People who tow heavy caravans and box trailers with a pickup or large SUV need a weight distribution hitch. A heavy tongue presses the vehicle's tail down and lifts its front wheels, so steering and braking suffer. The hitch carries the trailer's coupler and moves part of that load back to the front axle and the trailer's wheels.

One person sets it up with ordinary wrenches, then hitches and unhitches it with only what comes in the kit and the trailer's own jack. It must suit many trailers, keep working through turns and dips, and live outdoors in rain, grit and road salt. Owners may add a sway-control ball with a 5/8 in stem on either side.

It is a middle-priced product: cost matters, but not ahead of strength. The maker presses, machines and welds steel for towing accessories. Only one light machine table takes work longer than half a metre, and the shop cannot shot-peen.

| Need | Target or limit |
|---|---|
| Yearly volume | 10,000 |
| Tongue weight | 4,450 N (1,000 lb); trailer 12,000 lb gross |
| Towing and braking force at the ball, SAE J684 | 19.1 kN each way, no lasting bend |
| Front-axle load given back* | at least three quarters of what the tongue removes |
| Vehicle receiver | 2 in square, 5/8 in pin |
| Trailer coupler | 2-5/16 in |
| Ball height adjustment | at least 180 mm, steps of 35 mm at most |
| Ball centre behind receiver pin | 400 mm at most |
| Trailer frame height relative to ball | varies by 150 mm |
| Trailer frame rails | up to 75 mm wide, no drilling |
| Angle between vehicle and trailer | 60° each way |
| Hand force when hitching, tongue jacked up | 250 N at most |
| Mass of the kit | 40 kg at most |

*Ball 1.2 m behind the rear axle; trailer axles 5 m behind the ball.

The designer's answer:

## How much moment the vehicle needs

To give back all the front-axle load, the hitch must apply 4,450 × 1.2 / (1 + 1.2/5) = 4.3 kNm. Two spring bars can do it, each pulled up at its tip by the trailer's frame. With the pull 737 mm behind the ball, each needs 4.3 / (2 × 0.737) = 2.9 kN. I design for 3 kN.

The pull also draws the coupler down, so the ball carries up to 4,450 + 6,000 = 10.45 kN, plus 19.1 kN fore and aft.

## Layout choices

| Question | Chosen | Alternative, and why it loses |
|---|---|---|
| Bar shape | Round root of 32 mm, tapering to 12.5 mm thick | An untapered 32 mm bar bends only about 57 mm at 3 kN: 44 mm in the arm (PL³/3EI), the rest in the leg. The tapered one bends an estimated 77 mm, so its pull changes less in a dip, and it is lighter |
| Link to the trailer | Chain | Bars sliding on rail brackets would scrape under 3 kN in every turn |
| Ball height | Six holes, and a shank that turns over | One way up, 180 mm takes nine holes and a 318 mm upright in place of 222 mm: 1.5 kg more |
| Setting the pull | Tilting head, plus choice of chain link | Links alone move in 35 mm steps, about 1.35 kN each |
| Tensioning | Over-centre yoke | A screw of 2 mm pitch needs 37 turns a side for the same 74 mm |

The head is welded from plate, which suits this maker; a casting would need outside tooling.

## Bars that swivel, hang and drop out

Each bar has an upright leg in a greased socket. The pull acts 776 mm from the leg: 3,000 × 0.776 = 2.33 kNm. On a 32 mm section that is 724 MPa, and about 990 on the inside of the 45 mm bend, so the bar is hardened 42CrMo4. The leg bears on opposite socket walls about 80 mm apart, with 29 kN at each end.

A spring-loaded pin catches a groove near the leg's top. The groove leaves the front of the leg whole, because the leg presses there. The bar snaps in from below and drops when a finger lifts the spring leaf. It stays latched to about 105° outward.

## Holding the head's angle

A 10 mm channel straddles the 50 mm upright on two 3/4 in bolts. The lower bolt is the pivot; the upper one runs in curved slots. Washers under a tilt pin, 85 mm above the pivot, set the angle: 2.4 mm each gives about 1.65°, and nine give about 15°.

The bars press this pin on the upright with 3.9 kNm / 0.085 m = 46 kN. Full braking raises it to 86 kN if clamping friction carries nothing. An 8 mm strip therefore backs the channel's web; whether 86 kN leaves a bend there must still be worked out. A set bolt below the pivot removes the play. Toothed washers and 350 Nm on the bolts help to hold the angle.

## Hooking up by hand

A saddle hangs over each frame rail and is clamped by one bolt, without drilling. A yoke on its outboard side carries a hook. Lowered, it takes a chain link; swung up, it lifts the chain 74 mm. The chain then hangs 20 mm past the pivots and draws the yoke shut. A spring clip secures it.

The chain's lever reaches 57 mm and the hand's is about 0.51 m with the 500 mm handle. If the jacked-up chain pulls 1,500 N, the hand needs 1,500 × 57 / 510 = 170 N.

## Making 10,000 a year

| Pieces | Material | Process, and what it asks |
|---|---|---|
| Upright, post | S460, 50 mm square | Saw and drill; the post's root is bevelled 10 mm for its weld, and preheated |
| Plates, ball pad, gussets | S355, 10 and 12 mm | Laser-cut; flat, one thickness each |
| Channel, web strip | S355MC, 10 mm; S355, 8 mm | Press the channel in a U-die, saw the strip; drill and tap the web after welding |
| Sockets | S355 tube | Bore; drill and tap after welding; running play for distortion |
| Spring bars | 42CrMo4 | Forge, bend, groove in light cuts on the long table, then harden; flash lies on the sides |
| Ball | 42CrMo4 | Forge, turn, harden, chrome |
| Saddles | S355MC, 6 mm | Form in a press, then pierce; gentle slopes on the seats |
| Clevises, yokes, leaves | S355MC; C45; 301 strip | Progressive dies; the 6 mm yoke needs a 17 mm inside radius |
| Hooks, U-bolts, hitch pin | 42CrMo4; 23MnB4; C45 | Bend from rod, the hooks hot, at radii above one diameter; the pin's rod is drawn to 15.8 mm |
| Tilt pin, retainer pins, rivets | 23MnB4; 16MnCr5; C10C | Cold-head; harden the pins |
| Yoke stops, handle | S355 strip; S235 pipe | Crop or cut to length |

Welded steel is powder coated; pins and fasteners are mostly zinc plated. Chain, bolts, nuts, washers, nipples, drive screws and clips are bought.

## Order of assembly

1. Weld and coat the shank and the head.
2. Hang each retainer pin in its leaf and fix both to the socket. Fit nipples and ball.
3. Put the spacers and tilt pin in the web, slide the head on the upright, and fit bolts and set bolt.
4. Weld the hook into the yoke and harden them. Weld the clevis and nut to the saddle, and the stops into the clevis. Coat, then rivet in the yoke.
5. Fasten the chains to the bars with U-bolts.
6. Push the bars up until they latch, hang the chains, and fit the hitch pin and clips.

## Check against the brief

| Target | Verdict |
|---|---|
| 10,000 a year, middle price | Processes chosen for the volume; not costed |
| Tongue weight | Not shown: the bars' yield, not yet set, must exceed 990 MPa; contact faces bed in, see below |
| 19.1 kN each way, no lasting bend | Shank met by calculation at a full 50 mm: about 410 MPa against a yield of 430; it and the ball platform must still be tried. Channel web not shown |
| Front-axle load | Met by calculation: about 100% with the head level, 89% at full tilt |
| Receiver | Shank open: 50.14 mm coated, in 50.8 mm, but the bar's tolerance can use that up, see below. Pin met: 15.82 mm plated, for 5/8 in (15.88 mm) |
| Coupler | Met: 58.7 mm ball |
| Ball height | Met: 203 mm, steps of 31.75 mm at most |
| Ball behind pin | Met: 312 mm level, about 354 mm at full tilt |
| Frame height | Met: tilt moves the bar tips about 180 mm relative to the ball |
| Rails | Met: 79 mm gap, clamped |
| 60° turn | Met at the sockets: 72° inward, 105° outward; chain swing to be tested |
| Dips | **Missed**: at full pull, a 5° dip takes the bars past yield, see below |
| Hand force | To be tested; 170 N calculated |
| Mass | Met: 35 kg, which leaves 5 kg for thicker bars and sockets |
| Sway-control ball | Met: a 16.5 mm hole on each side |
| Rain, grit, salt | Not shown: the coats need a salt test, and the sockets are open |
| Ordinary wrenches | Open: 350 Nm takes 700 N on a half-metre wrench; a longer one must be allowed, or the bolts hold with less |

The shank is worked hardest when turned over, under braking and full bar pull. At the highest setting, 19.1 × 0.249 + 4.42 − 4.45 × 0.19 = 8.3 kNm, with the direct push, puts about 410 MPa in the post's skin. S355 yields at 335 in this thickness and would keep a bend at the three highest ball settings. A bigger bar would not enter the receiver, so post and upright are of S460, which yields at 430 MPa; it costs more. Hot-rolled bar may run 0.8 mm over or under: the thickest would not enter once coated, and the thinnest would reach yield. It must be bought or machined to a closer size. The whole section yields only at 13.4 kNm. The skin has under a tenth to spare, so a welded shank must still be tried at 19.1 kN.

Other trade-offs:
- The bars have little reserve. A 5° dip on top of full pull takes the inside of the bend past yield. In time a bar could crack on the road, so its root must be thicker, its taper worked out to keep it soft and that dip below yield, and the bar proved in a fatigue test; sockets and mass grow.
- The legs bed into the socket ends, and the tilt pin into the upright, by tenths of a millimetre. Whether this stops must be worked out; if not, they need harder or larger faces.
- The ball platform may reach about 350 MPa locally at the pad's edge, against a yield of 355; this estimate needs a closer calculation and a test.
- Channel, saddle and clevis are bent at about 1.2 thicknesses, where ordinary S355 could crack, so they are of the cold-forming grade S355MC.
- A hitch pin of 16 mm rod would be 0.14 mm over 5/8 in once plated, and a very tight receiver hole would refuse it. The rod is therefore 15.8 mm, which leaves the plated pin 0.06 mm under.
- The sockets are unsealed, and grease leaves at the bottom. A seal there must still be drawn.

## Bars that can still bend or crack on the road

The model below still has the 32 mm bars. They hold up its release.

design.py (build123d, millimetres) builds the pieces and their assembly, and ends with product, the parts list, where each made piece names the folder of its shop programs. Its other words: bodies: what moves as one, the first standing still; joins: how the copies of a body hold; joints: a tree, each at 0 in the pose drawn; stops: copies that meet at the end of a range; followers: pushed along until they touch; springs: their two ends; order: each copy with the way it comes from, and how far; show: about six seconds of the product at work; stands: false if it is held, hung or bolted down; mounted: what a wall, door or bench holds; beside: lies by the product; bends: pressed aside as the other moves; limbs: a latch, tab or flap that bends as part of its piece; carries: the load of its use; yearly: how many are made in a year; spec: the ratings, loads, sizes and flows of such a product. Part 1 of 2:

FILE: design.py
"""Round-bar weight distribution hitch for 1,000 lb tongue weight and 12,000 lb gross."""
from math import asin, atan2, cos, degrees, hypot, radians, sin, tan

from build123d import *


PLATE, HEAD_PLATE, PAD, SHEET = 10, 12, 10, 6  # channel and gussets; top and lower plate; under the ball; brackets
TONGUE_LOAD, CHAIN_PULL, TOW_LOAD = 4450, 3000, 19100  # newtons; the last is SAE J684's pull and push on a hitch of this rating
BALL_LOAD = TONGUE_LOAD + 2 * CHAIN_PULL  # the chains pull the coupler down on the ball too

# Shank: from the lower head bolt, x toward the vehicle
SHANK, SHANK_EDGE = 50, 3  # coated, it leaves 0.6 of play in the 2 in square receiver of SAE J684
HOLE_PITCH, HOLES, BOLT_HOLE = 1.25 * IN, 6, 20
UPRIGHT_LENGTH, UPRIGHT_FOOT, BOLT_SPAN = (HOLES + 1) * HOLE_PITCH, -3 * HOLE_PITCH, 2 * HOLE_PITCH
POST_LENGTH, POST_Z = 260, 70
PIN_X, PIN_HOLE = 175, 16.5  # for the receiver's 5/8 in pin
UPPER_GUSSET, LOWER_GUSSET, GUSSET_TOE = (54, 30, 4), (52, 100, 12), 3  # along the post, along the upright, nose
WELD_BEVEL = 10  # round the post's root, filled by its weld; the gussets are snipped to clear it
PIN_D, PIN_BEND, PIN_R, PIN_NEAR, PIN_GRIP, PIN_CHAMFER = 15.8, 55, 24, 35, 38, 1.5  # drawn rod; plated, it stays under 5/8 in
PIN_FAR, PIN_CLIP_Y, CLIP_HOLE, CLIP_WIRE = 53, 43, 4, 3

# Head: from the lower head bolt
CHANNEL_GAP, CHANNEL_R = SHANK + 0.8, 12
CHANNEL_BACK, CHANNEL_FRONT, CHANNEL_FOOT, CHANNEL_TOP, CHANNEL_CORNER = -53, 41, -33, 120, 8
CHEEK = CHANNEL_GAP / 2 + PLATE
BOLT_D, BOLT_PITCH, BOLT_LENGTH, BOLT_THREAD = 0.75 * IN, IN / 10, 4.5 * IN, 1.75 * IN  # the plain shank bears in both cheeks
NUT_FLATS, NUT_H = 27, 16.3
TILT_MIN, TILT_MAX = -7, 15  # where the upper bolt meets the ends of its slots
SLOT_SPARE = degrees((BOLT_HOLE - BOLT_D) / 2 / BOLT_SPAN)
TOP_Z, LOWER_Z = 102, 18  # undersides of the plates
WELD_GAP, NOTCH_GAP = 0.2, 0.6  # round the drawn tubes; beside the pressed channel
TOP_OUTLINE, TOP_CORNER = [(-147, 14), (-77, 124), (-57, 124), (-15, 48)], 16
SWAY_AT, SWAY_HOLE = (-67, 104), 16.5  # for the 5/8 in stem of a sway-control ball, its nut and wrench clear of the socket's weld
RING_R, WRENCH_R, RING_BLEND = 44, 34, 12
PAD_OUTLINE = [(-142, 12), (-114, 55), (-87, 55), (-77, 32)]  # reaches over both sockets, which take the ball's moment
BALL_X, BALL_HOLE = -112, 33
BALL_D, STEM_D, STEM_PITCH, STEM_LENGTH = 58.7, 1.25 * IN, IN / 12, 2.625 * IN  # 2-5/16 in ball of SAE J684, 1-1/4-12 UNF
STEM_THREAD, STEM_CHAMFER, LOCK_WASHER, BALL_NUT_H = 48, 2, 8, 27
STEM_R = 2  # under the flange
BALL_Z, BALL_TOP, NECK_D, NECK_Z, NECK_R, THROAT_R = 55, 82, 33, 14, 16, 6
FLANGE_D, FLANGE_H, FLANGE_FLATS = 60, 8, 54
SOCKET_X, SOCKET_Y, SOCKET_D, SOCKET_LENGTH = -73, 54, 50, TOP_Z - LOWER_Z
SOCKET_BORE, SOCKET_LEAD = 33.3, 1.5  # 1-5/16 in: room for grease, the bar's coat and the welds' pull
LATCH_TURN, NIPPLE_TURN = 15, 75  # outward from straight back
LATCH_Z, SCREW_Z, NIPPLE_Z = 71, 22, 51  # above the socket's mouth
LATCH_HOLE, SCREW_HOLE, NIPPLE_D, NIPPLE_PITCH, NIPPLE_STEM = 8.4, 3.7, IN / 4, IN / 28, 5
SET_Z, SET_D, SET_PITCH, SET_LENGTH = -15, 0.625 * IN, IN / 11, 2.25 * IN
STRIP_T, STRIP_W, STRIP_FOOT, STRIP_LENGTH = 8, 25, -30, 142  # backs the web under the tilt pin and round the set bolt
TILT_Z, TILT_HOLE, SPACERS, SPARES, SPACER = 85, 13.5, 3, 6, 2.4  # 0 to 9 spacers tilt the head back 0 to 15 degrees
TILT_D, TILT_LENGTH, TILT_CHAMFER, TILT_HEAD_D, TILT_HEAD_H, TILT_CROWN = IN / 2, 38, 1, 22, 10, 2
WASHER, TOOTHED_D = 4, 35  # under each head nut; a toothed one bridges each slot, the near one behind the bolt's head

# Spring bar and chain: from the socket's mouth
BAR_D, BAR_R, BAR_DROOP, BAR_DROP, BAR_LENGTH = 32, 45, 4, 67, 810
TAPER_FROM, TAPER_TO, TIP, TIP_R = 90, 680, 12.5, 25
LEG_TOP, LEG_CHAMFER, GROOVE_D, GROOVE_W = SOCKET_LENGTH - 1, 1.5, 24, 10
LEAD_IN = 30  # the leg's chamfer and the retainer's nose, from the leg's axis
U_AT, U_SPAN, U_RISE, U_LEG = 778, 25, 9, 38
U_D, U_HOLE, U_THREAD, U_WASHER = 10, 11, 20, 2  # M10 on stock rod for 3/8 in
WIRE, LINK_LENGTH, LINK_WIDTH, LINKS, LINK_PLAY = 9.5, 35, 15.5, 9, 0.4  # 3/8 in chain, inside sizes
ARM = Pos(0, 0, -BAR_DROP) * Rot(0, -BAR_DROOP, 0)  # the long arm runs along -x from here
TIP_CENTRE = ARM * Pos(TIP_R - BAR_LENGTH + 1, 0, 0)

# Bar retainer
LATCH_D, LATCH_HEAD_D, LATCH_HEAD_H, LATCH_EDGE = 8, 10, 7, 1
LATCH_FLATS, LATCH_NECK, LATCH_CATCH, LATCH_PULL = 6, 2, 3.5, 4.5
LEAF_T, LEAF_W, LEAF_FOOT, LEAF_CORNER, LEAF_HOLE = 0.6, 16, 8, 2, 4.4
LEAF_KNEE, LEAF_STEP, LEAF_BEND, LEAF_R = 14, 2, 15, 4
LEAF_PRELOAD = 4  # degrees that the free leaf is bent further in
LEAF_SPAN, LEAF_EYE, EYE_DROP = LATCH_Z - SCREW_Z, 22, 3
WING_ROOT, WING_W, WING_LENGTH, WING_BEND = 13, 10, 6, 35  # turned out on each side of the eye, for a fingertip
KEYHOLE, KEY_DROP, KEY_SLOT = LATCH_HEAD_D + 0.5, 8, (LATCH_FLATS + 0.3, 14)
LATCH_LENGTH = (SOCKET_D - BAR_D) / 2 + LATCH_CATCH
GROOVE_Z = LATCH_Z + LATCH_D / 2 - GROOVE_W

# Bracket: from the saddle's inside corner, x outboard, z up as on the trailer
SADDLE_W, SADDLE_GAP, SADDLE_LEG, SADDLE_LIP, SADDLE_CORNER, BEND_R = 110, 79, 112, 24, 4, 7  # over a frame rail to 3 in wide
TAB_DEPTH, TAB_ROOT, TAB_END = 40, 60, 32
NOTCH_DEPTH, NOTCH_MOUTH, NOTCH_END = 17, 54, 28
RAIL_HOLE, RAIL_HOLE_Y, RAIL_HOLE_Z = 11, 30, -86
SEAT_DEPTH, SEAT_LENGTH, SEAT_Y, SEAT_R, SEAT_SLOPE = 6, 58, 22, 16, 30  # pressed seats that bear on the rail
CLAMP_Z, CLAMP_D, CLAMP_PITCH, CLAMP_LENGTH, CLAMP_OUT = -25, IN / 2, IN / 13, 4 * IN, 25
CLAMP_ROOM = SADDLE_GAP + SHEET + CLAMP_OUT - CLAMP_LENGTH  # the bolt runs right up to the outboard leg, so it grips a channel rail's web too
CLAMP_NUT_H = 10  # weld nut outside the lip, tapped through with it
EAR_GAP, EAR_TOP, EAR_FOOT, EAR_CORNER, EAR_SWEEP, EAR_EDGE = 84, -15, -66, 70, 75, 4
PLUG_HOLE, PLUG_Z = 14, (EAR_TOP + EAR_FOOT) / 2  # pilots the blank in the die, then takes a plug weld
PIVOT_X, PIVOT_Z, LOCK_X, LOCK_Z = 63.5, -49, 54, -21
LOCK_HOLE, LOCK_GRIP, LOCK_TURN, CLIP_PULL = 5, 17.5, 64, 40  # the safety clip's hump closes round the edges of far ear and yoke
YOKE_GAP, YOKE_W, YOKE_REACH, YOKE_TAIL, YOKE_HEEL = 70, 32, 77, 21, 3
YOKE_BEND_R = 17  # C45 strip of this thickness cracks in a tighter bend
YOKE_SWING, STOP_LENGTH, STOP_W, STOP_OFFSET = 140, 18, 12, 14  # the lowered yoke rests with its heels on a stop inside each ear
ROD_D, ROD_CHAMFER = 12, 1  # passes any link of a 3/8 in chain, between its two neighbours
ROD_HOLE, ROD_ROOT = ROD_D + 0.8, YOKE_REACH - SHEET / 2  # lets the finger's bend through the yoke's web
FINGER_BEND, FINGER_R, FINGER_LENGTH = 58, 22, 43
HOOK_SHANK, HOOK_R, HOOK_RISE = 26, 13, 8
HOOK_LEAN, HOOK_NIB = 60, 2  # the upright tip ends in a nib that still rises with the yoke on its stops, and keeps the link
HANDLE_D, HANDLE_WALL, HANDLE_LENGTH = 21.3, 2.8, 500  # 1/2 in pipe, slips over the finger
RIVET_HEAD_D, RIVET_HEAD_H, RIVET_SET_D, RIVET_SET_H, RIVET_DIMPLE = 22, 5, 17, 3, 5
RIVET_D, SHOULDER_D, SHOULDER, EAR_HOLE, YOKE_HOLE = 12, 15, 7.6, 12.4, 15.8
CORNER_X, CORNER_Z = -BEND_R - PIVOT_X, -BEND_R - PIVOT_Z
SHUT = degrees(atan2(CORNER_Z, CORNER_X) - asin((YOKE_W / 2 + BEND_R + SHEET) / hypot(CORNER_X, CORNER_Z)))
YOKE = Pos(PIVOT_X, 0, PIVOT_Z) * Rot(0, -SHUT, 0)  # shut against the saddle's corner
YOKE_LOCK = (YOKE.inverse() * Pos(LOCK_X, 0, LOCK_Z)).position
HOOK_BOW = 270 - SHUT
HOOK_X, _, HOOK_Z = (YOKE * Pos(ROD_ROOT - HOOK_SHANK, 0, -HOOK_R)).position  # lifts the chain 74; it then hangs 20 past centre and draws the yoke shut

SIDES = (-1, 1)
LEAN, TILT, SAG, BRACKET_TIP = 2, 5, 3.5, 33
BAR_TURN, CHAIN_TURN, BRACKET_TURN = (-2, -14), (-11, -6), (-5, -14)
HANDLE_AT = (-645, 42)
SPARES_AT, SPARES_PITCH = (105, 405), 30

ABOVE, BELOW = (Align.CENTER, Align.CENTER, Align.MIN), (Align.CENTER, Align.CENTER, Align.MAX)


def mirrored(half):
    """Points on both sides of y = 0, in order, from those on the +y side."""
    return [*((x, -y) for x, y in half), *reversed(half)]


def u_section(back, front, gap, wall, radius):
    """A bent U seen from above: its web's outside at x = back, its legs ending at x = front."""
    depth = abs(front - back)
    with BuildSketch() as section:
        with Locations((front, 0)):
            RectangleRounded(2 * depth, gap + 2 * wall, radius + wall)
            RectangleRounded(2 * (depth - wall), gap, radius, mode=Mode.SUBTRACT)
        split(bisect_by=Plane.YZ.offset(front), keep=Keep.BOTTOM if front > back else Keep.TOP)
    return section.sketch


def elbow(first, angle, radius, second):
    """A line along x from the origin, bent down through angle."""
    with BuildLine(Plane.XZ) as line:
        Line((0, 0), (first, 0))
        bend = JernArc((first, 0), (1, 0), radius, -angle)
        Line(bend @ 1, bend @ 1 + bend % 1 * second)
    return line.wire()


def bent_rod(path, d, end_chamfer=0):
    with BuildPart() as rod:
        with BuildSketch(Plane(path @ 0, z_dir=path % 0)):
            Circle(d / 2)
        sweep(path=path)
        if end_chamfer:
            chamfer(rod.faces().filter_by(GeomType.PLANE).edges(), end_chamfer)
    return rod.part


# Shank
def make_upright():
    with BuildPart() as upright:
        with BuildSketch():
            RectangleRounded(SHANK, SHANK, SHANK_EDGE)
        extrude(amount=UPRIGHT_LENGTH)
        with Locations(Plane.XZ), Locations((0, UPRIGHT_LENGTH / 2)), GridLocations(0, HOLE_PITCH, 1, HOLES):
            Hole(BOLT_HOLE / 2)
    return upright.part


def make_post():
    with BuildPart() as bar:
        with BuildSketch(Plane.YZ):
            RectangleRounded(SHANK, SHANK, SHANK_EDGE)
        extrude(amount=POST_LENGTH)
        with BuildSketch(Plane.YZ):
            Rectangle(SHANK - 2 * WELD_BEVEL, SHANK - 2 * WELD_BEVEL)
        extrude(amount=POST_LENGTH, taper=-45, mode=Mode.INTERSECT)
        with Locations(Plane.XZ), Locations((PIN_X, 0)):
            Hole(PIN_HOLE / 2)
    return bar.part


def gusset(length, height, nose):
    with BuildPart() as plate:
        with BuildSketch():
            Polygon((WELD_BEVEL, 0), (length, 0), (length, GUSSET_TOE), (nose, height), (0, height), (0, WELD_BEVEL), align=None)
        extrude(amount=PLATE)
    return plate.part


def make_upper_gusset():
    return gusset(*UPPER_GUSSET)


def make_lower_gusset():
    return gusset(*LOWER_GUSSET)


def make_hitch_pin():
    rod = bent_rod(elbow(PIN_FAR + PIN_NEAR, PIN_BEND, PIN_R, PIN_GRIP), PIN_D, PIN_CHAMFER)
    with BuildPart() as pin:
        add(rod)
        with Locations(Plane.XZ), Locations((PIN_FAR - PIN_CLIP_Y, 0)):
            Hole(CLIP_HOLE / 2)
    return pin.part


# Head
def make_channel():
    section = u_section(CHANNEL_BACK, CHANNEL_FRONT, CHANNEL_GAP, PLATE, CHANNEL_R)
    swing = CenterArc((0, 0), BOLT_SPAN, 90 - TILT_MAX + SLOT_SPARE, TILT_MAX - TILT_MIN - 2 * SLOT_SPARE)
    with BuildPart() as channel:
        with BuildSketch(Plane.XY.offset(CHANNEL_FOOT)):
            add(section)
        extrude(amount=CHANNEL_TOP - CHANNEL_FOOT)
        fillet(channel.edges().filter_by(Axis.Y).group_by(Axis.X)[-1], CHANNEL_CORNER)
        with BuildSketch(Plane.XZ):
            Circle(BOLT_HOLE / 2)
            SlotArc(swing, BOLT_HOLE)
        extrude(amount=CHEEK, both=True, mode=Mode.SUBTRACT)
        for z, d in ((TILT_Z, TILT_HOLE), (SET_Z, SET_D)):
            with Locations(Plane.YZ.offset(CHANNEL_BACK + PLATE)), Locations((0, z)):
                Hole(d / 2, PLATE)
    return channel.part


def make_web_strip():
    with BuildPart() as bar:
        Box(STRIP_T, STRIP_W, STRIP_LENGTH, align=ABOVE)
        for z, d in ((TILT_Z, TILT_HOLE), (SET_Z, SET_D)):
            with Locations(Plane.YZ), Locations((0, z - STRIP_FOOT)):
                Hole(d / 2)
    return bar.part


def channel_notch():
    """What the channel takes out of the plates that are welded round it."""
    with BuildSketch() as notch, Locations((CHANNEL_FRONT, 0)):
        RectangleRounded(2 * (CHANNEL_FRONT - CHANNEL_BACK), 2 * (CHEEK + NOTCH_GAP), CHANNEL_R + PLATE)
    return notch.sketch


def make_top_plate():
    notch = channel_notch()
    with BuildPart() as plate:
        with BuildSketch() as outline:
            Polygon(*mirrored(TOP_OUTLINE), align=None)
            fillet(outline.vertices().sort_by(Axis.X)[:-2], TOP_CORNER)
            add(notch, mode=Mode.SUBTRACT)
        extrude(amount=HEAD_PLATE)
        with Locations((BALL_X, 0)):
            Hole(BALL_HOLE / 2)
        with Locations(*mirrored([SWAY_AT])):
            Hole(SWAY_HOLE / 2)
    return plate.part


def make_ball_pad():
    with BuildPart() as pad:
        with BuildSketch() as outline:
            Polygon(*mirrored(PAD_OUTLINE), align=None)
            fillet(outline.vertices(), PAD)
        extrude(amount=PAD)
        with Locations((BALL_X, 0)):
            Hole(BALL_HOLE / 2 + STEM_R)
    return pad.part


def make_lower_plate():
    notch, centres = channel_notch(), mirrored([(SOCKET_X, SOCKET_Y)])
    with BuildPart() as plate:
        with BuildSketch() as outline:
            with Locations(*centres):
                Circle(RING_R)
            with Locations((SOCKET_X, 0)):
                Rectangle(RING_R, 2 * SOCKET_Y)
            with Locations((BALL_X, 0)):
                Circle(WRENCH_R, mode=Mode.SUBTRACT)  # lets a socket wrench up to the ball's nut
            fillet([v for v in outline.vertices() if abs(hypot(v.X - BALL_X, v.Y) - WRENCH_R) < 0.01 and abs(v.Y) > 1], RING_BLEND)
            add(notch, mode=Mode.SUBTRACT)
        extrude(amount=HEAD_PLATE)
        with Locations(*centres):
            Hole(SOCKET_D / 2 + WELD_GAP)
    return plate.part


def on_socket(side, turn, z):
    """A place on a socket's outside: z outward, y up."""
    return Rot(0, 0, 180 - side * turn) * Pos(SOCKET_D / 2, 0, z) * Plane.YZ.location


def socket(side):
    with BuildPart() as tube:
        Cylinder(SOCKET_D / 2, SOCKET_LENGTH, align=ABOVE)
        Hole(SOCKET_BORE / 2)
        chamfer(tube.edges().group_by(Axis.Z)[0].sort_by(SortBy.RADIUS)[0], SOCKET_LEAD)
        for turn, z, d in ((LATCH_TURN, LATCH_Z, LATCH_HOLE), (LATCH_TURN, SCREW_Z, SCREW_HOLE), (NIPPLE_TURN, NIPPLE_Z, NIPPLE_D)):
            with Locations(on_socket(side, turn, z)):
                Hole(d / 2, SOCKET_D / 2)
    return tube.part


def make_right_socket():
    return socket(-1)


def make_left_socket():
    return socket(1)


def ball_profile():
    """Half of the ball's section: x the radius, y up from the flange's underside."""
    with BuildSketch() as profile:
        with Locations((0, BALL_Z)):
            Circle(BALL_D / 2)
        Rectangle(BALL_D, BALL_TOP, align=Align.MIN, mode=Mode.INTERSECT)
        Polygon((0, -STEM_LENGTH), (STEM_D / 2, -STEM_LENGTH), (STEM_D / 2, 0), (FLANGE_D / 2, 0), (FLANGE_D / 2, FLANGE_H),
                (NECK_D / 2, NECK_Z), (NECK_D / 2, BALL_Z), (0, BALL_Z), align=None)
        foot, throat = profile.vertices().filter_by(lambda v: abs(v.X - NECK_D / 2) < 0.01).sort_by(Axis.Y)
        fillet(foot, NECK_R)
        fillet(profile.vertices().sort_by_distance(throat)[0], THROAT_R)
        fillet(profile.vertices().sort_by_distance((STEM_D / 2, 0))[0], STEM_R)
        chamfer(profile.vertices().sort_by_distance((STEM_D / 2, -STEM_LENGTH))[0], STEM_CHAMFER)
    return profile.sketch


def make_ball():
    profile = ball_profile()
    with BuildPart() as stud:
        with BuildSketch(Plane.XZ):
            add(profile)
        revolve()
        with GridLocations(0, FLANGE_FLATS + FLANGE_D, 1, 2):
            Box(FLANGE_D, FLANGE_D, 2 * NECK_Z, mode=Mode.SUBTRACT)  # spanner flats
    return stud.part


def make_tilt_pin():
    with BuildPart() as pin:
        with BuildSketch(Plane.XZ):
            with BuildLine():
                side = Polyline((0, TILT_HEAD_H), (0, -TILT_LENGTH), (TILT_D / 2, -TILT_LENGTH), (TILT_D / 2, 0),
                                (TILT_HEAD_D / 2, 0), (TILT_HEAD_D / 2, TILT_HEAD_H - TILT_CROWN))
                TangentArc(side @ 0, side @ 1, tangent=(1, 0))
            make_face()
        revolve()
        chamfer(pin.edges().sort_by(Axis.Z)[0], TILT_CHAMFER)
    return pin.part


def make_retainer_pin():
    """Its head seats on the socket and keeps its nose off the floor of the bar's groove."""
    with BuildPart() as pin:
        Cylinder(LATCH_HEAD_D / 2, LATCH_HEAD_H, align=ABOVE)
        fillet(pin.edges().sort_by(Axis.Z)[-1], LATCH_EDGE)
        Cylinder(LATCH_D / 2, LATCH_LENGTH, align=BELOW)
        with Locations((0, 0, LEAF_STEP)), GridLocations(LATCH_FLATS + LATCH_D, 0, 2, 1):
            Box(LATCH_D, LATCH_HEAD_D, LATCH_NECK, align=ABOVE, mode=Mode.SUBTRACT)  # flats in the leaf's slot keep the slope down
        with BuildSketch(Plane.YZ), Locations((-LATCH_D / 2, -LATCH_LENGTH)):
            Polygon((0, 0), (LATCH_CATCH / tan(radians(LEAD_IN)), 0), (0, LATCH_CATCH), align=None)  # the rising bar pushes the pin out by this slope
        extrude(amount=LATCH_D, both=True, mode=Mode.SUBTRACT)
    return pin.part


def leaf_outline(span=LEAF_SPAN, wing=WING_LENGTH * cos(radians(WING_BEND))):
    """The leaf seen face on, from its screw; span reaches the pin."""
    with BuildSketch() as outline:
        with Locations((0, (span - LEAF_FOOT) / 2)):
            Rectangle(LEAF_W, span + LEAF_FOOT)
        with Locations((0, span - EYE_DROP)):
            Circle(LEAF_EYE / 2)
            Rectangle(2 * (WING_ROOT + wing), WING_W)
        fillet(outline.vertices(), LEAF_CORNER)
        Circle(LEAF_HOLE / 2, mode=Mode.SUBTRACT)
        with Locations((0, span - KEY_DROP)):
            Circle(KEYHOLE / 2, mode=Mode.SUBTRACT)
            RectangleRounded(*KEY_SLOT, LEAF_T, align=(Align.CENTER, Align.MIN), mode=Mode.SUBTRACT)
    return outline.sketch


def make_retainer_leaf():
    outline, mid = leaf_outline(), LEAF_T / 2
    with BuildPart() as leaf:
        with BuildSketch(Plane.YZ):
            with BuildLine():
                FilletPolyline((-2 * LEAF_FOOT, mid), (LEAF_KNEE, mid), (LEAF_KNEE + LEAF_STEP / tan(radians(LEAF_BEND)), mid + LEAF_STEP),
                               (LEAF_SPAN + LEAF_EYE, mid + LEAF_STEP), radius=LEAF_R + mid)
                offset(amount=mid)
            make_face()
        extrude(amount=LEAF_EYE / 2, both=True)
        with BuildSketch(Plane.XZ.offset(EYE_DROP - LEAF_SPAN)):
            with BuildLine():
                root, rise = Vector(WING_ROOT, mid + LEAF_STEP), Vector(LEAF_EYE, 0).rotate(Axis.Z, WING_BEND)
                FilletPolyline(*((-p.X, p.Y) for p in (root + rise, root)), root, root + rise, radius=LEAF_R + mid)
                offset(amount=mid)
            make_face()
        extrude(amount=LEAF_EYE / 2, both=True)
        extrude(outline, amount=LEAF_EYE, both=True, mode=Mode.INTERSECT)
    return leaf.part

# Spring bars
def forged_bar(section):
    with BuildPart() as bar:
        with BuildLine():
            FilletPolyline((0, 0, LEG_TOP), ARM.position, (ARM * Pos(-BAR_LENGTH, 0, 0)).position, radius=BAR_R)
        with BuildSketch(Plane.XY.offset(LEG_TOP)):
            add(section)
        sweep()
        with BuildSketch(Plane(ARM * Plane.XZ.location)):
            Polygon((-TAPER_FROM, BAR_D / 2 + 0.25), (-BAR_LENGTH, BAR_D), (-BAR_LENGTH, TIP / 2), (-TAPER_TO, TIP / 2), align=None)
            mirror(about=Plane.XZ)
        extrude(amount=BAR_D, both=True, mode=Mode.SUBTRACT)
        with BuildSketch(Plane(TIP_CENTRE)):
            Rectangle(2 * TIP_R, 2 * BAR_D, align=(Align.MAX, Align.CENTER))
            Circle(TIP_R, mode=Mode.SUBTRACT)
        extrude(amount=TIP, both=True, mode=Mode.SUBTRACT)
    return bar.part

def make_spring_bar():
    forging = forged_bar(Circle(BAR_D / 2))
    with BuildPart() as bar:
        add(forging)
        end = bar.faces().sort_by(Axis.Z)[-1]
        chamfer(end.edges(), LEG_CHAMFER, angle=90 - LEAD_IN, reference=end)
        with BuildSketch(Plane.XY.offset(GROOVE_Z)):  # the groove runs out at the sides and leaves the front whole, where the leg bears
            Circle(BAR_D)
            with Locations((BAR_D / 2, 0)):
                SlotCenterToCenter(BAR_D, GROOVE_D, mode=Mode.SUBTRACT)
        extrude(amount=GROOVE_W, mode=Mode.SUBTRACT)
        with Locations(ARM * Pos(-U_AT, 0, 0)), GridLocations(U_SPAN, 0, 2, 1):
            Hole(U_HOLE / 2)
    return bar.part


def make_u_bolt():
    return bent_rod(elbow(U_LEG, 180, U_SPAN / 2, U_LEG), U_D)


# Brackets
def seats(grow):
    """The dents of the two pressed seats in the saddle's top (grow = 0) or underside (grow = SHEET)."""
    side, rim = grow * tan(radians(SEAT_SLOPE / 2)), Plane((-SADDLE_GAP / 2, 0, SHEET - grow))
    with BuildPart() as dents:
        with BuildSketch(rim), GridLocations(0, SADDLE_W, 1, 2):
            RectangleRounded(SEAT_LENGTH + 2 * side, SADDLE_W - 2 * SEAT_Y + 2 * side, SEAT_R + side)
        extrude(amount=-SEAT_DEPTH, taper=90 - SEAT_SLOPE)
        with BuildSketch(rim):
            Rectangle(SADDLE_GAP - 2 * BEND_R, 2 * SADDLE_W)
        extrude(amount=SHEET / 2)
        fillet(dents.faces().group_by(Axis.Z)[0].edges(), SHEET + grow)
        fillet([edge for face in dents.faces().filter_by(Axis.Z) for wire in face.inner_wires() for edge in wire.edges()], 2 * SHEET - grow)
    return dents.part


def make_saddle():
    under, over = seats(SHEET), seats(0)
    with BuildPart() as saddle:
        with BuildSketch(Plane.XZ), Locations((-SADDLE_GAP / 2, -SADDLE_LEG)):
            RectangleRounded(SADDLE_GAP + 2 * SHEET, 2 * (SADDLE_LEG + SHEET), BEND_R + SHEET)
            RectangleRounded(SADDLE_GAP, 2 * SADDLE_LEG, BEND_R, mode=Mode.SUBTRACT)
        extrude(amount=SADDLE_W, both=True)
        add(under)
        add(over, mode=Mode.SUBTRACT)
        Box(4 * SADDLE_GAP, SADDLE_W, 2 * SADDLE_LEG, mode=Mode.INTERSECT)
        with BuildSketch(Plane.YZ):  # outboard leg: notch and holes for rail screws
            Polygon((-NOTCH_MOUTH / 2, -SADDLE_LEG), (NOTCH_MOUTH / 2, -SADDLE_LEG),
                    (NOTCH_END / 2, NOTCH_DEPTH - SADDLE_LEG), (-NOTCH_END / 2, NOTCH_DEPTH - SADDLE_LEG), align=None)
            with Locations((0, RAIL_HOLE_Z)), GridLocations(2 * RAIL_HOLE_Y, 0, 2, 1):
                Circle(RAIL_HOLE / 2)
        extrude(amount=SHEET, mode=Mode.SUBTRACT)
        with BuildSketch(Plane.YZ.offset(-SADDLE_GAP)):  # inboard lip with its tapped tab
            with Locations((0, -SADDLE_LIP)):
                Rectangle(SADDLE_W, SADDLE_LEG, align=(Align.CENTER, Align.MAX))
            Polygon((-TAB_END / 2, -TAB_DEPTH), (TAB_END / 2, -TAB_DEPTH), (TAB_ROOT / 2, -SADDLE_LIP), (-TAB_ROOT / 2, -SADDLE_LIP),
                    align=None, mode=Mode.SUBTRACT)
            with Locations((0, CLAMP_Z)):
                Circle(CLAMP_D / 2)
        extrude(amount=-SHEET, mode=Mode.SUBTRACT)
        depths = (SADDLE_LEG, SADDLE_LEG - NOTCH_DEPTH, SADDLE_LIP, TAB_DEPTH)
        fillet(saddle.edges().filter_by(Axis.X).filter_by(lambda e: round(-e.center().Z, 2) in depths), SADDLE_CORNER)
    return saddle.part


def make_ear_clevis():
    section = u_section(SHEET, 2 * PIVOT_X, EAR_GAP, SHEET, BEND_R)
    with BuildPart() as clevis:
        with BuildSketch(Plane.XZ) as ear:
            with BuildLine():
                back = Polyline((EAR_CORNER, EAR_TOP), (SHEET, EAR_TOP), (SHEET, EAR_FOOT), (PIVOT_X, EAR_FOOT))
                eye = JernArc(back @ 1, (1, 0), PIVOT_Z - EAR_FOOT, EAR_SWEEP)
                TangentArc(eye @ 1, back @ 0, tangent=eye % 1)
            make_face()
            fillet(ear.vertices().sort_by_distance(back @ 0)[0], EAR_EDGE)
        extrude(amount=EAR_GAP, both=True)
        extrude(section, amount=EAR_FOOT, both=True, mode=Mode.INTERSECT)
        for x, z, d in ((PIVOT_X, PIVOT_Z, EAR_HOLE), (LOCK_X, LOCK_Z, LOCK_HOLE)):
            with Locations(Plane.XZ), Locations((x, z)):
                Hole(d / 2)
        with Locations(Plane.YZ), Locations((0, PLUG_Z)):
            Hole(PLUG_HOLE / 2)
    return clevis.part


def make_yoke():
    section = u_section(YOKE_REACH, -YOKE_TAIL, YOKE_GAP, SHEET, YOKE_BEND_R)
    with BuildPart() as yoke:
        extrude(section, amount=YOKE_W / 2, both=True)
        for corner, radius in ((0, YOKE_HEEL), (-1, YOKE_W / 2)):
            fillet(yoke.edges().filter_by(Axis.Y).group_by(Axis.X)[0].group_by(Axis.Z)[corner], radius)
        for x, z, d in ((0, 0, YOKE_HOLE), (YOKE_LOCK.X, YOKE_LOCK.Z, LOCK_HOLE)):
            with Locations(Plane.XZ), Locations((x, z)):
                Hole(d / 2)
        with Locations(Plane.YZ):
            Hole(ROD_HOLE / 2)
    return yoke.part


def make_yoke_stop():
    with BuildPart() as stop:
        Box(STOP_W, STOP_LENGTH, SHEET)
    return stop.part


def make_hook():
    """One rod through the yoke's web, which lies at the origin: outside it the finger for the handle, inside it the hook."""
    with BuildLine(Plane.XZ) as line:
        knee = JernArc((0, 0), (1, 0), FINGER_R, -FINGER_BEND)
        Line(knee @ 1, knee @ 1 + knee % 1 * FINGER_LENGTH)
        straight = Line((0, 0), (-HOOK_SHANK, 0))
        for angle, length in ((HOOK_BOW, HOOK_RISE), (HOOK_LEAN, HOOK_NIB)):
            bow = JernArc(straight @ 1, straight % 1, HOOK_R, angle)
            straight = Line(bow @ 1, bow @ 1 + bow % 1 * length)
    return bent_rod(line.wire(), ROD_D, ROD_CHAMFER)


def make_lift_handle():
    with BuildPart() as pipe:
        Cylinder(HANDLE_D / 2, HANDLE_LENGTH, align=ABOVE)
        Hole(HANDLE_D / 2 - HANDLE_WALL)
    return pipe.part


def make_pivot_rivet():
    """As set, from the ear's inner face outward; the yoke turns on its shoulder."""
    with BuildPart() as rivet:
        for z, d, height in ((-SHOULDER, RIVET_HEAD_D, -RIVET_HEAD_H), (0, SHOULDER_D, -SHOULDER), (0, RIVET_D, SHEET), (SHEET, RIVET_SET_D, RIVET_SET_H)):
            with BuildSketch(Plane.XY.offset(z)):
                Circle(d / 2)
            extrude(amount=height)
        fillet(rivet.edges().sort_by(Axis.Z)[0], RIVET_HEAD_H - 1)
        fillet(rivet.edges().sort_by(Axis.Z)[-1], RIVET_SET_H - 1)
        with Locations((0, 0, SHEET + RIVET_SET_H)):
            Cone(0, RIVET_DIMPLE / 2, RIVET_SET_H / 3, align=BELOW, mode=Mode.SUBTRACT)
    return rivet.part


# Bought parts
def hexagon(flats, height):
    with BuildPart() as prism:
        Cylinder(flats * 0.58, height, align=ABOVE)
        chamfer(prism.edges().filter_by(GeomType.CIRCLE), flats * 0.07)
        with BuildSketch():
            RegularPolygon(flats / 2, 6, major_radius=False)
        extrude(amount=height, mode=Mode.INTERSECT)
    return prism.part


def make_bolt(d, length):
    prism = hexagon(1.5 * d, 0.625 * d)
    with BuildPart() as bolt:
        add(prism)
        Cylinder(d / 2, length, align=BELOW)
        chamfer(bolt.edges().sort_by(Axis.Z)[0], 0.1 * d)
    return bolt.part


def make_nut(d, flats, height, collar=0):
    prism = hexagon(flats, height)
    with BuildPart() as nut:
        add(prism)
        if collar:
            Cylinder(flats / 2 - 0.5, height + collar, align=ABOVE)
            fillet(nut.edges().sort_by(Axis.Z)[-1], collar / 2)
        Hole(d / 2)
    return nut.part


def make_washer(bore, outside, thickness, gap=0):
    with BuildPart() as washer:
        Cylinder(outside / 2, thickness, align=ABOVE)
        Hole(bore / 2)
        if gap:
            Box(outside, gap, thickness, align=Align.MIN, mode=Mode.SUBTRACT)
    return washer.part


def make_drive_screw(head_d=7.8, head_h=2.8, length=IN / 4, bite=0.04):
    with BuildPart() as screw:
        Cylinder(head_d / 2, head_h, align=ABOVE)
        fillet(screw.edges().sort_by(Axis.Z)[-1], 0.9 * head_h)
        Cylinder(SCREW_HOLE / 2 + bite, length, align=BELOW)  # spiral flutes
    return screw.part


def make_grease_nipple(flats=8, neck_d=4.6, head_d=6.4, height=6, bore=2):
    prism = hexagon(flats, height / 2)
    with BuildPart() as nipple:
        add(prism)
        Cylinder(NIPPLE_D / 2, NIPPLE_STEM, align=BELOW)
        Cylinder(neck_d / 2, height, align=ABOVE)
        with Locations((0, 0, height)):
            Sphere(head_d / 2)
        Hole(bore / 2)
    return nipple.part


def make_chain_link(weld_d=10.3, weld_length=3):
    """Lying flat, along -x from the inside of one end."""
    with BuildSketch() as line, Locations((-LINK_LENGTH / 2, 0)):
        SlotOverall(LINK_LENGTH + WIRE, LINK_WIDTH + WIRE)
    ring = bent_rod(line.wire(), WIRE)
    with BuildPart() as link:
        add(ring)
        with Locations((-LINK_LENGTH / 2, (LINK_WIDTH + WIRE) / 2)):
            Cylinder(weld_d / 2, weld_length, rotation=(0, 90, 0))
    return link.part


def make_clip(shaft, nose=20, eye_at=36, eye_r=7, flare_r=6, lead=7):
    """An R-clip: its straight leg along x, its hump round a shaft at the origin."""
    hump = (shaft + CLIP_WIRE) / 2
    with BuildLine() as line:
        leg = Line((nose, 0), (-eye_at, 0))
        eye = JernArc(leg @ 1, leg % 1, eye_r, -215)
        grip = CenterArc((0, 0), hump, 140, -95)
        Spline(eye @ 1, grip @ 0, tangents=(eye % 1, grip % 0))
        flare = JernArc(grip @ 1, grip % 1, flare_r, 80)
        Line(flare @ 1, flare @ 1 + flare % 1 * lead)
    return bent_rod(line.wire(), CLIP_WIRE)


# Places
def at(place, x=0, y=0, z=0):
    return (place * Pos(x, y, z)).position


def way(place, x=0, y=0, z=0):
    return at(place, x, y, z) - at(place)


head = Pos(0, 0, SHANK / 2 * sin(radians(LEAN + TILT)) - UPRIGHT_FOOT * cos(radians(LEAN + TILT))) * Rot(0, LEAN, 0)
shank = head * Rot(0, TILT, 0)
post = shank * Pos(SHANK / 2, 0, POST_Z)
pin_clip = post * Pos(PIN_X, PIN_CLIP_Y, 0)
bolts = [shank * Pos(0, -CHEEK, z) * Rot(90, 0, turn) for z, turn in ((0, 34), (BOLT_SPAN, 12))]
nuts = [place * Pos(0, 0, -2 * CHEEK) * Rot(180, 0, 0) for place in bolts]
ball = head * Pos(BALL_X, 0, TOP_Z)
strip = head * Pos(CHANNEL_BACK + PLATE + STRIP_T / 2, 0, STRIP_FOOT)
tilt_pin = head * Pos(CHANNEL_BACK + PLATE + STRIP_T, 0, TILT_Z) * Rot(0, 90, 0)
spacers = [tilt_pin * Pos(0, 0, k * SPACER) for k in range(SPACERS)]
spacers += [Pos(*SPARES_AT) * place for place in GridLocations(SPARES_PITCH, SPARES_PITCH, 2, SPARES // 2)]
set_tip = (SET_Z - 0.4 * SET_D) * tan(radians(TILT)) - SHANK / 2 / cos(radians(TILT))  # bears on the upright
set_bolt = head * Pos(set_tip - SET_LENGTH, 0, SET_Z) * Rot(0, -90, 0)
sockets = [head * Pos(SOCKET_X, side * SOCKET_Y, LOWER_Z) for side in SIDES]
leaves = [place * on_socket(side, LATCH_TURN, SCREW_Z) for place, side in zip(sockets, SIDES)]
latches = [place * Pos(0, LEAF_SPAN, 0) for place in leaves]
nipples = [place * on_socket(side, NIPPLE_TURN, NIPPLE_Z) for place, side in zip(sockets, SIDES)]
bars = [place * Rot(0, 0, turn) for place, turn in zip(sockets, BAR_TURN)]
u_bolts = [place * ARM * Pos(-U_AT, 0, TIP / 2 + U_RISE) for place in bars]
u_washers = [place * Pos(side * U_SPAN / 2, 0, -U_RISE - TIP) * Rot(180, 0, 30) for place in u_bolts for side in SIDES]
links, brackets = [], []
for u_bolt, chain_turn, bracket_turn in zip(u_bolts, CHAIN_TURN, BRACKET_TURN):
    apex = Pos(at(u_bolt, -U_SPAN / 2)) * Rot(0, 0, chain_turn) * Pos(U_D / 2 + LINK_PLAY, 0, 0)
    for i in range(LINKS):
        links.append(apex * Rot(90 * (i % 2), 0, 0))
        apex *= Pos(LINK_PLAY - LINK_LENGTH, 0, 0) * Rot(0, SAG, 0)
    on_hook = Pos(at(links[-1], ROD_D / 2 + LINK_PLAY - LINK_LENGTH)) * Rot(0, 0, bracket_turn) * Rot(0, SAG * (LINKS - 1), 0)
    brackets.append(Pos(at(on_hook, -HOOK_R)) * Rot(0, 0, bracket_turn) * Rot(0, -BRACKET_TIP, 0) * Pos(-HOOK_X, 0, -HOOK_Z))
hooks = [place * Pos(HOOK_X, 0, HOOK_Z) for place in brackets]
clamp_bolts = [place * Pos(-SADDLE_GAP - SHEET - CLAMP_OUT, 0, CLAMP_Z) * Rot(0, -90, 0) for place in brackets]
rivets = [place * Pos(PIVOT_X, side * EAR_GAP / 2, PIVOT_Z) * Rot(-side * 90, 0, 0) for place in brackets for side in SIDES]
locks = [place * Pos(LOCK_X, (EAR_GAP + YOKE_GAP) / 4 + SHEET / 2, LOCK_Z) * Rot(0, -LOCK_TURN, -90)
         * Pos(0, (LOCK_HOLE - CLIP_WIRE) / 2 - 0.1, 0) for place in brackets]
yoke_stops = [place * YOKE * Rot(0, YOKE_SWING, 0) * Pos(-YOKE_TAIL - STOP_LENGTH / 2, side * (EAR_GAP - SHEET) / 2, -STOP_OFFSET) * Rot(90, 0, 90)
              for place in brackets for side in SIDES]

if __name__ == "__main__":
    assembly = Compound(children=[
        shank * Pos(0, 0, UPRIGHT_FOOT) * make_upright(),  # Upright-1
        post * make_post(),  # Post-1
        post * Pos(0, PLATE / 2, SHANK / 2) * Rot(90, 0, 0) * make_upper_gusset(),  # Upper gusset-1
        post * Pos(0, -PLATE / 2, -SHANK / 2) * Rot(-90, 0, 0) * make_lower_gusset(),  # Lower gusset-1
        post * Pos(PIN_X, PIN_FAR, 0) * Rot(0, 0, -90) * make_hitch_pin(),  # Hitch pin-1
        pin_clip * Rot(-90, 0, 0) * make_clip(PIN_D),  # Hitch pin clip-1
        head * make_channel(),  # Channel-1
        strip * make_web_strip(),  # Web strip-1
        head * Pos(0, 0, TOP_Z) * make_top_plate(),  # Top plate-1
        head * Pos(0, 0, LOWER_Z) * make_lower_plate(),  # Lower plate-1
        head * Pos(0, 0, TOP_Z + HEAD_PLATE) * make_ball_pad(),  # Ball pad-1
        sockets[0] * make_right_socket(),  # Right socket-1
        sockets[1] * make_left_socket(),  # Left socket-1
        ball * Pos(0, 0, HEAD_PLATE + PAD) * make_ball(),  # Ball-1
        ball * Rot(180, 0, 0) * make_washer(32.5, 52, LOCK_WASHER, gap=2),  # Lock washer-1
        ball * Pos(0, 0, -LOCK_WASHER) * Rot(180, 0, -13) * make_nut(STEM_D, 1.5 * STEM_D, BALL_NUT_H),  # Ball nut-1
        *[place * Pos(0, 0, z) * make_bolt(BOLT_D, BOLT_LENGTH) for place, z in zip(bolts, (0, WASHER))],  # Head bolt
        *[place * Pos(0, 0, WASHER) * make_nut(BOLT_D, NUT_FLATS, NUT_H, collar=6) for place in nuts],  # Head nut
        nuts[0] * make_washer(20.6, 37.3, WASHER),  # Plain washer-1
        *[place * make_washer(BOLT_HOLE, TOOTHED_D, WASHER) for place in (nuts[1], bolts[1])],  # Toothed washer
        tilt_pin * Pos(0, 0, SPACERS * SPACER) * make_tilt_pin(),  # Tilt pin-1
        *[place * make_washer(13.5, 27, SPACER) for place in spacers],  # Spacer washer
        set_bolt * make_bolt(SET_D, SET_LENGTH),  # Set bolt-1
        *[place * make_retainer_leaf() for place in leaves],  # Retainer leaf
        *[place * make_retainer_pin() for place in latches],  # Retainer pin
        *[place * Pos(0, 0, LEAF_T) * make_drive_screw() for place in leaves],  # Drive screw
        *[place * make_grease_nipple() for place in nipples],  # Grease nipple
        *[place * make_spring_bar() for place in bars],  # Spring bar
        *[place * Pos(-U_SPAN / 2, 0, -U_LEG) * Rot(0, -90, 0) * make_u_bolt() for place in u_bolts],  # U bolt
        *[place * make_washer(10.5, 20, U_WASHER) for place in u_washers],  # Tip washer
        *[place * Pos(0, 0, U_WASHER) * make_nut(U_D, 16, 8.4, collar=3) for place in u_washers],  # Tip nut
        *[place * make_chain_link() for place in links],  # Chain link
        *[place * make_saddle() for place in brackets],  # Saddle
        *[place * make_ear_clevis() for place in brackets],  # Ear clevis
        *[place * YOKE * make_yoke() for place in brackets],  # Yoke
        *[place * YOKE * Pos(ROD_ROOT, 0, 0) * make_hook() for place in brackets],  # Hook
        *[place * make_yoke_stop() for place in yoke_stops],  # Yoke stop
        *[place * make_pivot_rivet() for place in rivets],  # Pivot rivet
        *[place * make_bolt(CLAMP_D, CLAMP_LENGTH) for place in clamp_bolts],  # Clamp bolt
        *[place * Pos(0, 0, -CLAMP_OUT) * make_nut(CLAMP_D, 1.5 * CLAMP_D, CLAMP_NUT_H) for place in clamp_bolts],  # Clamp nut
        *[place * make_clip(LOCK_GRIP) for place in locks],  # Safety clip
        Pos(*HANDLE_AT, HANDLE_D / 2) * Rot(0, 90, 0) * make_lift_handle(),  # Lift handle-1
    ])

X, Y, Z, BACK, NEAR, DOWN = (1, 0, 0), (0, 1, 0), (0, 0, 1), (-1, 0, 0), (0, -1, 0), (0, 0, -1)
HANDS, PLATED, ALLOY = ("right", "left"), "zinc steel", "alloy steel 42CrMo4"
STRONG, FORMED = "structural steel S460", "structural steel S355MC"  # for the shank's bars; for tight bends
SWING_IN, SWING_OUT, SWING_CLEAR = 72, 187, 100  # a bar swivels from the other's leg to the upright; the other swings clear
HANG = BRACKET_TIP + SAG * (LINKS - 1)  # the chain leaves the hook so far below outboard


def made(name, material="structural steel S355", finish="black paint", **more):
    return {name: {"folder": name.lower().replace(" ", "_"), "material": material, "finish": finish, **more}}


def bought(name, finish=PLATED, material="steel", **more):
    return {"bought": name, "material": material, "finish": finish, **more}


def thread(d, pitch, start, end):
    return [{"male": end < 0, "d": d, "pitch": pitch, "from": [0, 0, start], "to": [0, 0, end]}]


def joint(name, kind, on, moves, place, axis, **more):
    return {"name": name, "type": kind, "on": on, "moves": moves, "at": at(place), "axis": way(place, *axis), **more}


def put(names, place, axis, travel, **more):
    return {"put": names, "from": way(place, *axis), "travel": travel, **more}


def copies(name, count, side=0):
    return [f"{name}-{side * count + i + 1}" for i in range(count)]


def each(name, right, left=None):
    return {f"right {name}": right, f"left {name}": right if left is None else left}

# Each side's bar, retainer, chain and bracket; MIG fillets of 5 to 6, and a plug weld in each clevis
bodies, joins, joints, stops, springs, limbs, followers, bends, loads, order = {}, [], [], [], [], [], [], [], [], []

for k, hand in enumerate(HANDS):
    bar, leaf, latch, screw, u_bolt, saddle, clevis, yoke, hook, clamp, clamp_nut, clip = (f"{name}-{k + 1}" for name in (
        "Spring bar", "Retainer leaf", "Retainer pin", "Drive screw", "U bolt", "Saddle", "Ear clevis", "Yoke", "Hook",
        "Clamp bolt", "Clamp nut", "Safety clip"))
    tube, chain, pivots = f"{hand.title()} socket-1", copies("Chain link", LINKS, k), copies("Pivot rivet", 2, k)
    washers, lock_nuts, lugs = copies("Tip washer", 2, k), copies("Tip nut", 2, k), copies("Yoke stop", 2, k)
    bracket, unhooked = brackets[k], brackets[k] * Rot(0, HANG - 90, 0)
    # The U-bolt is loose in its two holes, captive between its lock nuts and the link; the chain draws the nuts up against the bar
    bodies |= {f"{hand} retainer": [latch], f"{hand} bar": [bar, u_bolt, *washers, *lock_nuts],
               **{f"{hand} link {i + 1}": [link] for i, link in enumerate(chain)},
               f"{hand} yoke": [yoke, hook], f"{hand} saddle": [saddle, clevis, clamp_nut, *lugs, *pivots], f"{hand} clamp": [clamp], f"{hand} clip": [clip]}
    joins += [[tube, "Top plate-1", "weld"], [tube, "Lower plate-1", "weld"], [screw, tube, "press"],  # the lower bead stops short of the leaf
              [clevis, saddle, "weld"], [clamp_nut, saddle, "weld"], [hook, yoke, "weld"],  # the rod is welded on both faces of the web
              *([lug, clevis, "weld"] for lug in lugs), *([rivet, clevis, "stake"] for rivet in pivots)]
    joints += [
        joint(f"{hand} retainer", "slide", "head", f"{hand} retainer", latches[k], Z, range=[0, LATCH_PULL]),
        # The bar swivels latched to 105 outward; to let it out, the retainer is pulled, or pushed back by the groove's end at 135
        joint(f"{hand} bar", "turn-slide", "head", f"{hand} bar", bars[k], DOWN, holds_by=[latch, bar], comes_out=True,
              range={"turn": sorted(SIDES[k] * end + BAR_TURN[k] for end in (-SWING_IN, SWING_OUT)), "slide": [LEG_TOP - SOCKET_LENGTH, SOCKET_LENGTH]},
              after={f"{hand} retainer": LATCH_PULL, f"{HANDS[1 - k]} bar.turn": -SIDES[k] * SWING_CLEAR}),
        joint(f"{hand} link 1", "hinge", f"{hand} bar", f"{hand} link 1", u_bolts[k], Y, slack=True),  # it swings sideways too
        *(joint(f"{hand} link {i + 1}", "ball", f"{hand} link {i}", f"{hand} link {i + 1}", links[k * LINKS + i], X, slack=True) for i in range(1, LINKS)),
        # Any link from the fifth on is hung on the open hook, and lifts off
        joint(f"{hand} hook", "hinge", f"{hand} link {LINKS}", f"{hand} yoke", hooks[k], Y, slack=True),
        # The saddle sits fast on the trailer's rail and the handle swings the yoke
        joint(f"{hand} lift", "hinge", f"{hand} yoke", f"{hand} saddle", bracket * YOKE, NEAR, range=[0, YOKE_SWING],
              after={f"{hand} clip": CLIP_PULL, f"{hand} hook": 90}, holds_by=[clip, yoke]),
        joint(f"{hand} clip", "slide", f"{hand} saddle", f"{hand} clip", locks[k], BACK, range=[0, CLIP_PULL], comes_out=True),
        joint(f"{hand} clamp", "screw", f"{hand} saddle", f"{hand} clamp", clamp_bolts[k], Z, pitch=CLAMP_PITCH, comes_out=True,
              range=[int(360 * end / CLAMP_PITCH) for end in (-CLAMP_ROOM, CLAMP_LENGTH)]),  # closes on the trailer's rail
    ]
    stops += [{"joint": f"{hand} lift", "at": 0, "between": [saddle, yoke]}, {"joint": f"{hand} lift", "at": YOKE_SWING, "between": [lugs[0], yoke]},
              {"joint": f"{hand} retainer", "at": 0, "between": [latch, tube]},
              {"joint": f"{hand} bar.slide", "at": LEG_TOP - SOCKET_LENGTH, "between": [bar, "Top plate-1"]}]
    springs += [{"copy": leaf, "from": ["head", at(leaves[k])], "to": [f"{hand} retainer", at(latches[k], LATCH_D / 2, 0, LEAF_STEP)]}]
    limbs += [{"name": f"{hand} leaf", "of": leaf, "box": [[-LEAF_EYE, 6, -1], [LEAF_EYE, LEAF_SPAN + LEAF_EYE, LEAF_STEP + WING_LENGTH]],
               "at": at(leaves[k], y=6), "axis": way(leaves[k], *X), "range": [0, 7.5]}]  # it bends along its whole length
    followers += [{"joint": f"{hand} leaf", "between": [f"{hand} leaf", latch], "pushed": True}]  # the rising bar pushes the pin; to release, a finger lifts the leaf
    bends += [[clip, yoke], [clip, clevis]]
    loads += [{"on": bar, "newtons": CHAIN_PULL, "way": Z, "at": at(u_bolts[k])},
              {"on": hook, "newtons": CHAIN_PULL, "way": way(bracket, *DOWN), "at": at(hooks[k], z=-HOOK_R)}]
    order += [
        {"group": f"{hand} latch", "steps": [{"put": [leaf]}, {"put": [latch], "path": [way(leaves[k], y=-KEY_DROP), way(leaves[k], z=20)]}]},
        put([f"@{hand} latch"], leaves[k], Z, 20), put([screw], leaves[k], Z, 15), put([f"Grease nipple-{k + 1}"], nipples[k], Z, 15),
        put([bar], bars[k], DOWN, 90, aside={latch: way(leaves[k], z=LATCH_PULL)}),
        *({"put": [link], "in_place": "threaded"} for link in chain),  # the chain comes with its links welded shut
        put([u_bolt], u_bolts[k], Z, 45), put(washers, u_bolts[k], DOWN, 20), put(lock_nuts, u_bolts[k], DOWN, 20),
        {"group": f"{hand} yoke", "steps": [{"put": [yoke]}, put([hook], bracket * YOKE, BACK, 50, turn={
            "at": at(bracket * YOKE, ROD_ROOT, 0, -FINGER_R), "axis": way(bracket, *NEAR), "angle": FINGER_BEND})]},
        {"group": f"{hand} bracket", "steps": [
            {"put": [saddle]}, put([clevis], bracket, X, 10), put(lugs[:1], bracket, Y, 10), put(lugs[1:], bracket, NEAR, 10),
            put([clamp_nut], bracket, BACK, 10), put([f"@{hand} yoke"], bracket, (1, 0, 1), 100),
            put(pivots[:1], bracket, Y, 22), put(pivots[1:], bracket, NEAR, 22), put([clamp], bracket, BACK, 90)]},
        {"put": [f"@{hand} bracket"], "turn": {"at": at(hooks[k]), "axis": way(bracket, *Y), "angle": HANG + SHUT - 90},
         "path": [way(unhooked, x=-16), way(unhooked, -15, 0, 40)]},
        put([clip], locks[k], BACK, CLIP_PULL),
    ]

hitched = each("bar.turn", -22, 6) | each("link 1", 89) | each("hook", HANG - 90) | each("clip", CLIP_PULL)
hitched |= each("link 2.tilt", *(a - b for a, b in zip(BAR_TURN, CHAIN_TURN)))
for i in range(2, LINKS + 1):
    hitched |= each(f"link {i}.lean", SAG) | each(f"link {i}.turn", 11, -11)

spares = copies("Spacer washer", SPACERS + SPARES)[SPACERS:]

product = {
    "name": "Round-bar weight distribution hitch",
    "yearly": 10000,
    "pieces": {
        **made("Upright", STRONG), **made("Post", STRONG), **made("Upper gusset"), **made("Lower gusset"), **made("Channel", FORMED), **made("Web strip"),
        **made("Top plate"), **made("Lower plate"), **made("Ball pad"), **made("Right socket"), **made("Left socket"),
        **made("Saddle", FORMED), **made("Ear clevis", FORMED), **made("Yoke stop"), **made("Yoke", "steel C45"), **made("Hook", ALLOY),
        **made("Lift handle", "mild steel S235"),
        **made("Hitch pin", "steel C45", PLATED),
        **made("Ball", ALLOY, "chrome", threads=thread(STEM_D, STEM_PITCH, STEM_THREAD - STEM_LENGTH, -STEM_LENGTH)),
        **made("Tilt pin", "bolt steel 23MnB4", PLATED),
        **made("Retainer leaf", "stainless spring steel 301", "stainless steel", flexible=True),
        **made("Retainer pin", "case-hardening steel 16MnCr5", PLATED),
        **made("Spring bar", ALLOY),
        **made("U bolt", "bolt steel 23MnB4", PLATED),
        **made("Pivot rivet", "cold-heading steel C10C", PLATED, set=True),
        # Both bolts are drawn up to 350 Nm: they close the cheeks on the upright, and the toothed washers bite beside the slots
        "Head bolt": bought("hex bolt 3/4-10 x 4-1/2 in, grade 5", "yellow zinc", threads=thread(BOLT_D, BOLT_PITCH, BOLT_THREAD - BOLT_LENGTH, -BOLT_LENGTH)),
        "Head nut": bought("nylon-insert lock nut 3/4-10", threads=thread(BOLT_D, BOLT_PITCH, 0, NUT_H)),
        "Set bolt": bought("hex tap bolt 5/8-11 x 2-1/4 in, grade 5, with locking patch", threads=thread(SET_D, SET_PITCH, 0, -SET_LENGTH)),
        "Clamp bolt": bought("hex tap bolt 1/2-13 x 4 in, grade 5, black zinc, with locking patch", "blackened steel", threads=thread(CLAMP_D, CLAMP_PITCH, 0, -CLAMP_LENGTH)),
        "Clamp nut": bought("hex weld nut 1/2-13, unplated", "black paint", threads=thread(CLAMP_D, CLAMP_PITCH, 0, CLAMP_NUT_H)),
        "Ball nut": bought("hex nut 1-1/4-12", threads=thread(STEM_D, STEM_PITCH, 0, BALL_NUT_H)),
        "Lock washer": bought("split lock washer 1-1/4 in"),  # pressed flat by the nut
        "Toothed washer": bought("toothed cone washer 3/4 x 1-3/8 in, hardened, black zinc", "blackened steel"),  # drawn flat
        "Plain washer": bought("hardened flat washer 3/4 in ASTM F436"),
        "Spacer washer": bought("hardened flat washer 1/2 in SAE"),
        "Tip washer": {"bought": "ISO7089 M10"},
        "Tip nut": {"bought": "ISO7040 M10"},
        "Drive screw": bought("spiral-knurled drive screw, type U, no. 8 x 1/4 in"),
        "Grease nipple": bought("grease nipple 1/4-28, straight", threads=thread(NIPPLE_D, NIPPLE_PITCH, 0, -NIPPLE_STEM)),
        "Chain link": bought("welded chain 3/8 in, grade 30, 9 links of 35 x 15.5 mm inside"),
        "Hitch pin clip": bought("R-clip 3 x 65 mm for pins of 12 to 19 mm", material="spring steel", flexible=True),
        "Safety clip": bought("R-clip 3 x 65 mm, grips 12 to 19 mm", material="spring steel", flexible=True),
    },
    "bodies": {
        "shank": ["Upright-1"],
        "head": ["Channel-1", "Web strip-1", "Top plate-1", "Lower plate-1", "Ball pad-1", "Right socket-1", "Left socket-1", "Ball-1", "Lock washer-1", "Ball nut-1",
                 "Tilt pin-1", *copies("Spacer washer", SPACERS), *copies("Retainer leaf", 2), *copies("Drive screw", 2), *copies("Grease nipple", 2)],
        "set bolt": ["Set bolt-1"], "hitch pin": ["Hitch pin-1"], "hitch pin clip": ["Hitch pin clip-1"],
        **bodies,
    },
    "joins": [
        ["Post-1", "Upright-1", "weld"],  # MIG: the bevel is filled all round, flush at the sides, where the channel passes; fillets of 8 above and below
        *([plate, side, "weld"] for plate in ("Upper gusset-1", "Lower gusset-1") for side in ("Upright-1", "Post-1")),
        *([plate, "Channel-1", "weld"] for plate in ("Web strip-1", "Top plate-1", "Lower plate-1")), ["Ball pad-1", "Top plate-1", "weld"],
        *joins,
    ],
    "joints": [
        # With the nuts slack, spacers are added, or taken out down to -5; the tilt pin and the set bolt then bear on the upright
        joint("tilt", "hinge", "shank", "head", head, NEAR, range=[0, TILT_MAX - TILT], after={"set bolt": 1080}, holds_by=["Set bolt-1", "Upright-1"]),
        joint("set bolt", "screw", "head", "set bolt", set_bolt, Z, pitch=SET_PITCH, range=[0, 4200], comes_out=True),
        joint("hitch pin", "slide", "shank", "hitch pin", pin_clip, NEAR, range=[0, 85], after={"hitch pin clip": CLIP_PULL}, comes_out=True),  # it also turns in its hole
        joint("hitch pin clip", "slide", "hitch pin", "hitch pin clip", pin_clip, BACK, range=[0, CLIP_PULL], comes_out=True),
        *joints,
    ],
    "stops": [{"joint": "tilt", "at": 0, "between": ["Tilt pin-1", "Upright-1"]},
              {"joint": "tilt", "at": TILT_MAX - TILT, "between": ["Channel-1", "Head bolt-2"]},
              {"joint": "set bolt", "at": 0, "between": ["Set bolt-1", "Upright-1"]}, *stops],
    "springs": springs,
    "limbs": limbs,
    "followers": followers,
    "bends": [["Hitch pin clip-1", "Hitch pin-1"], *bends],
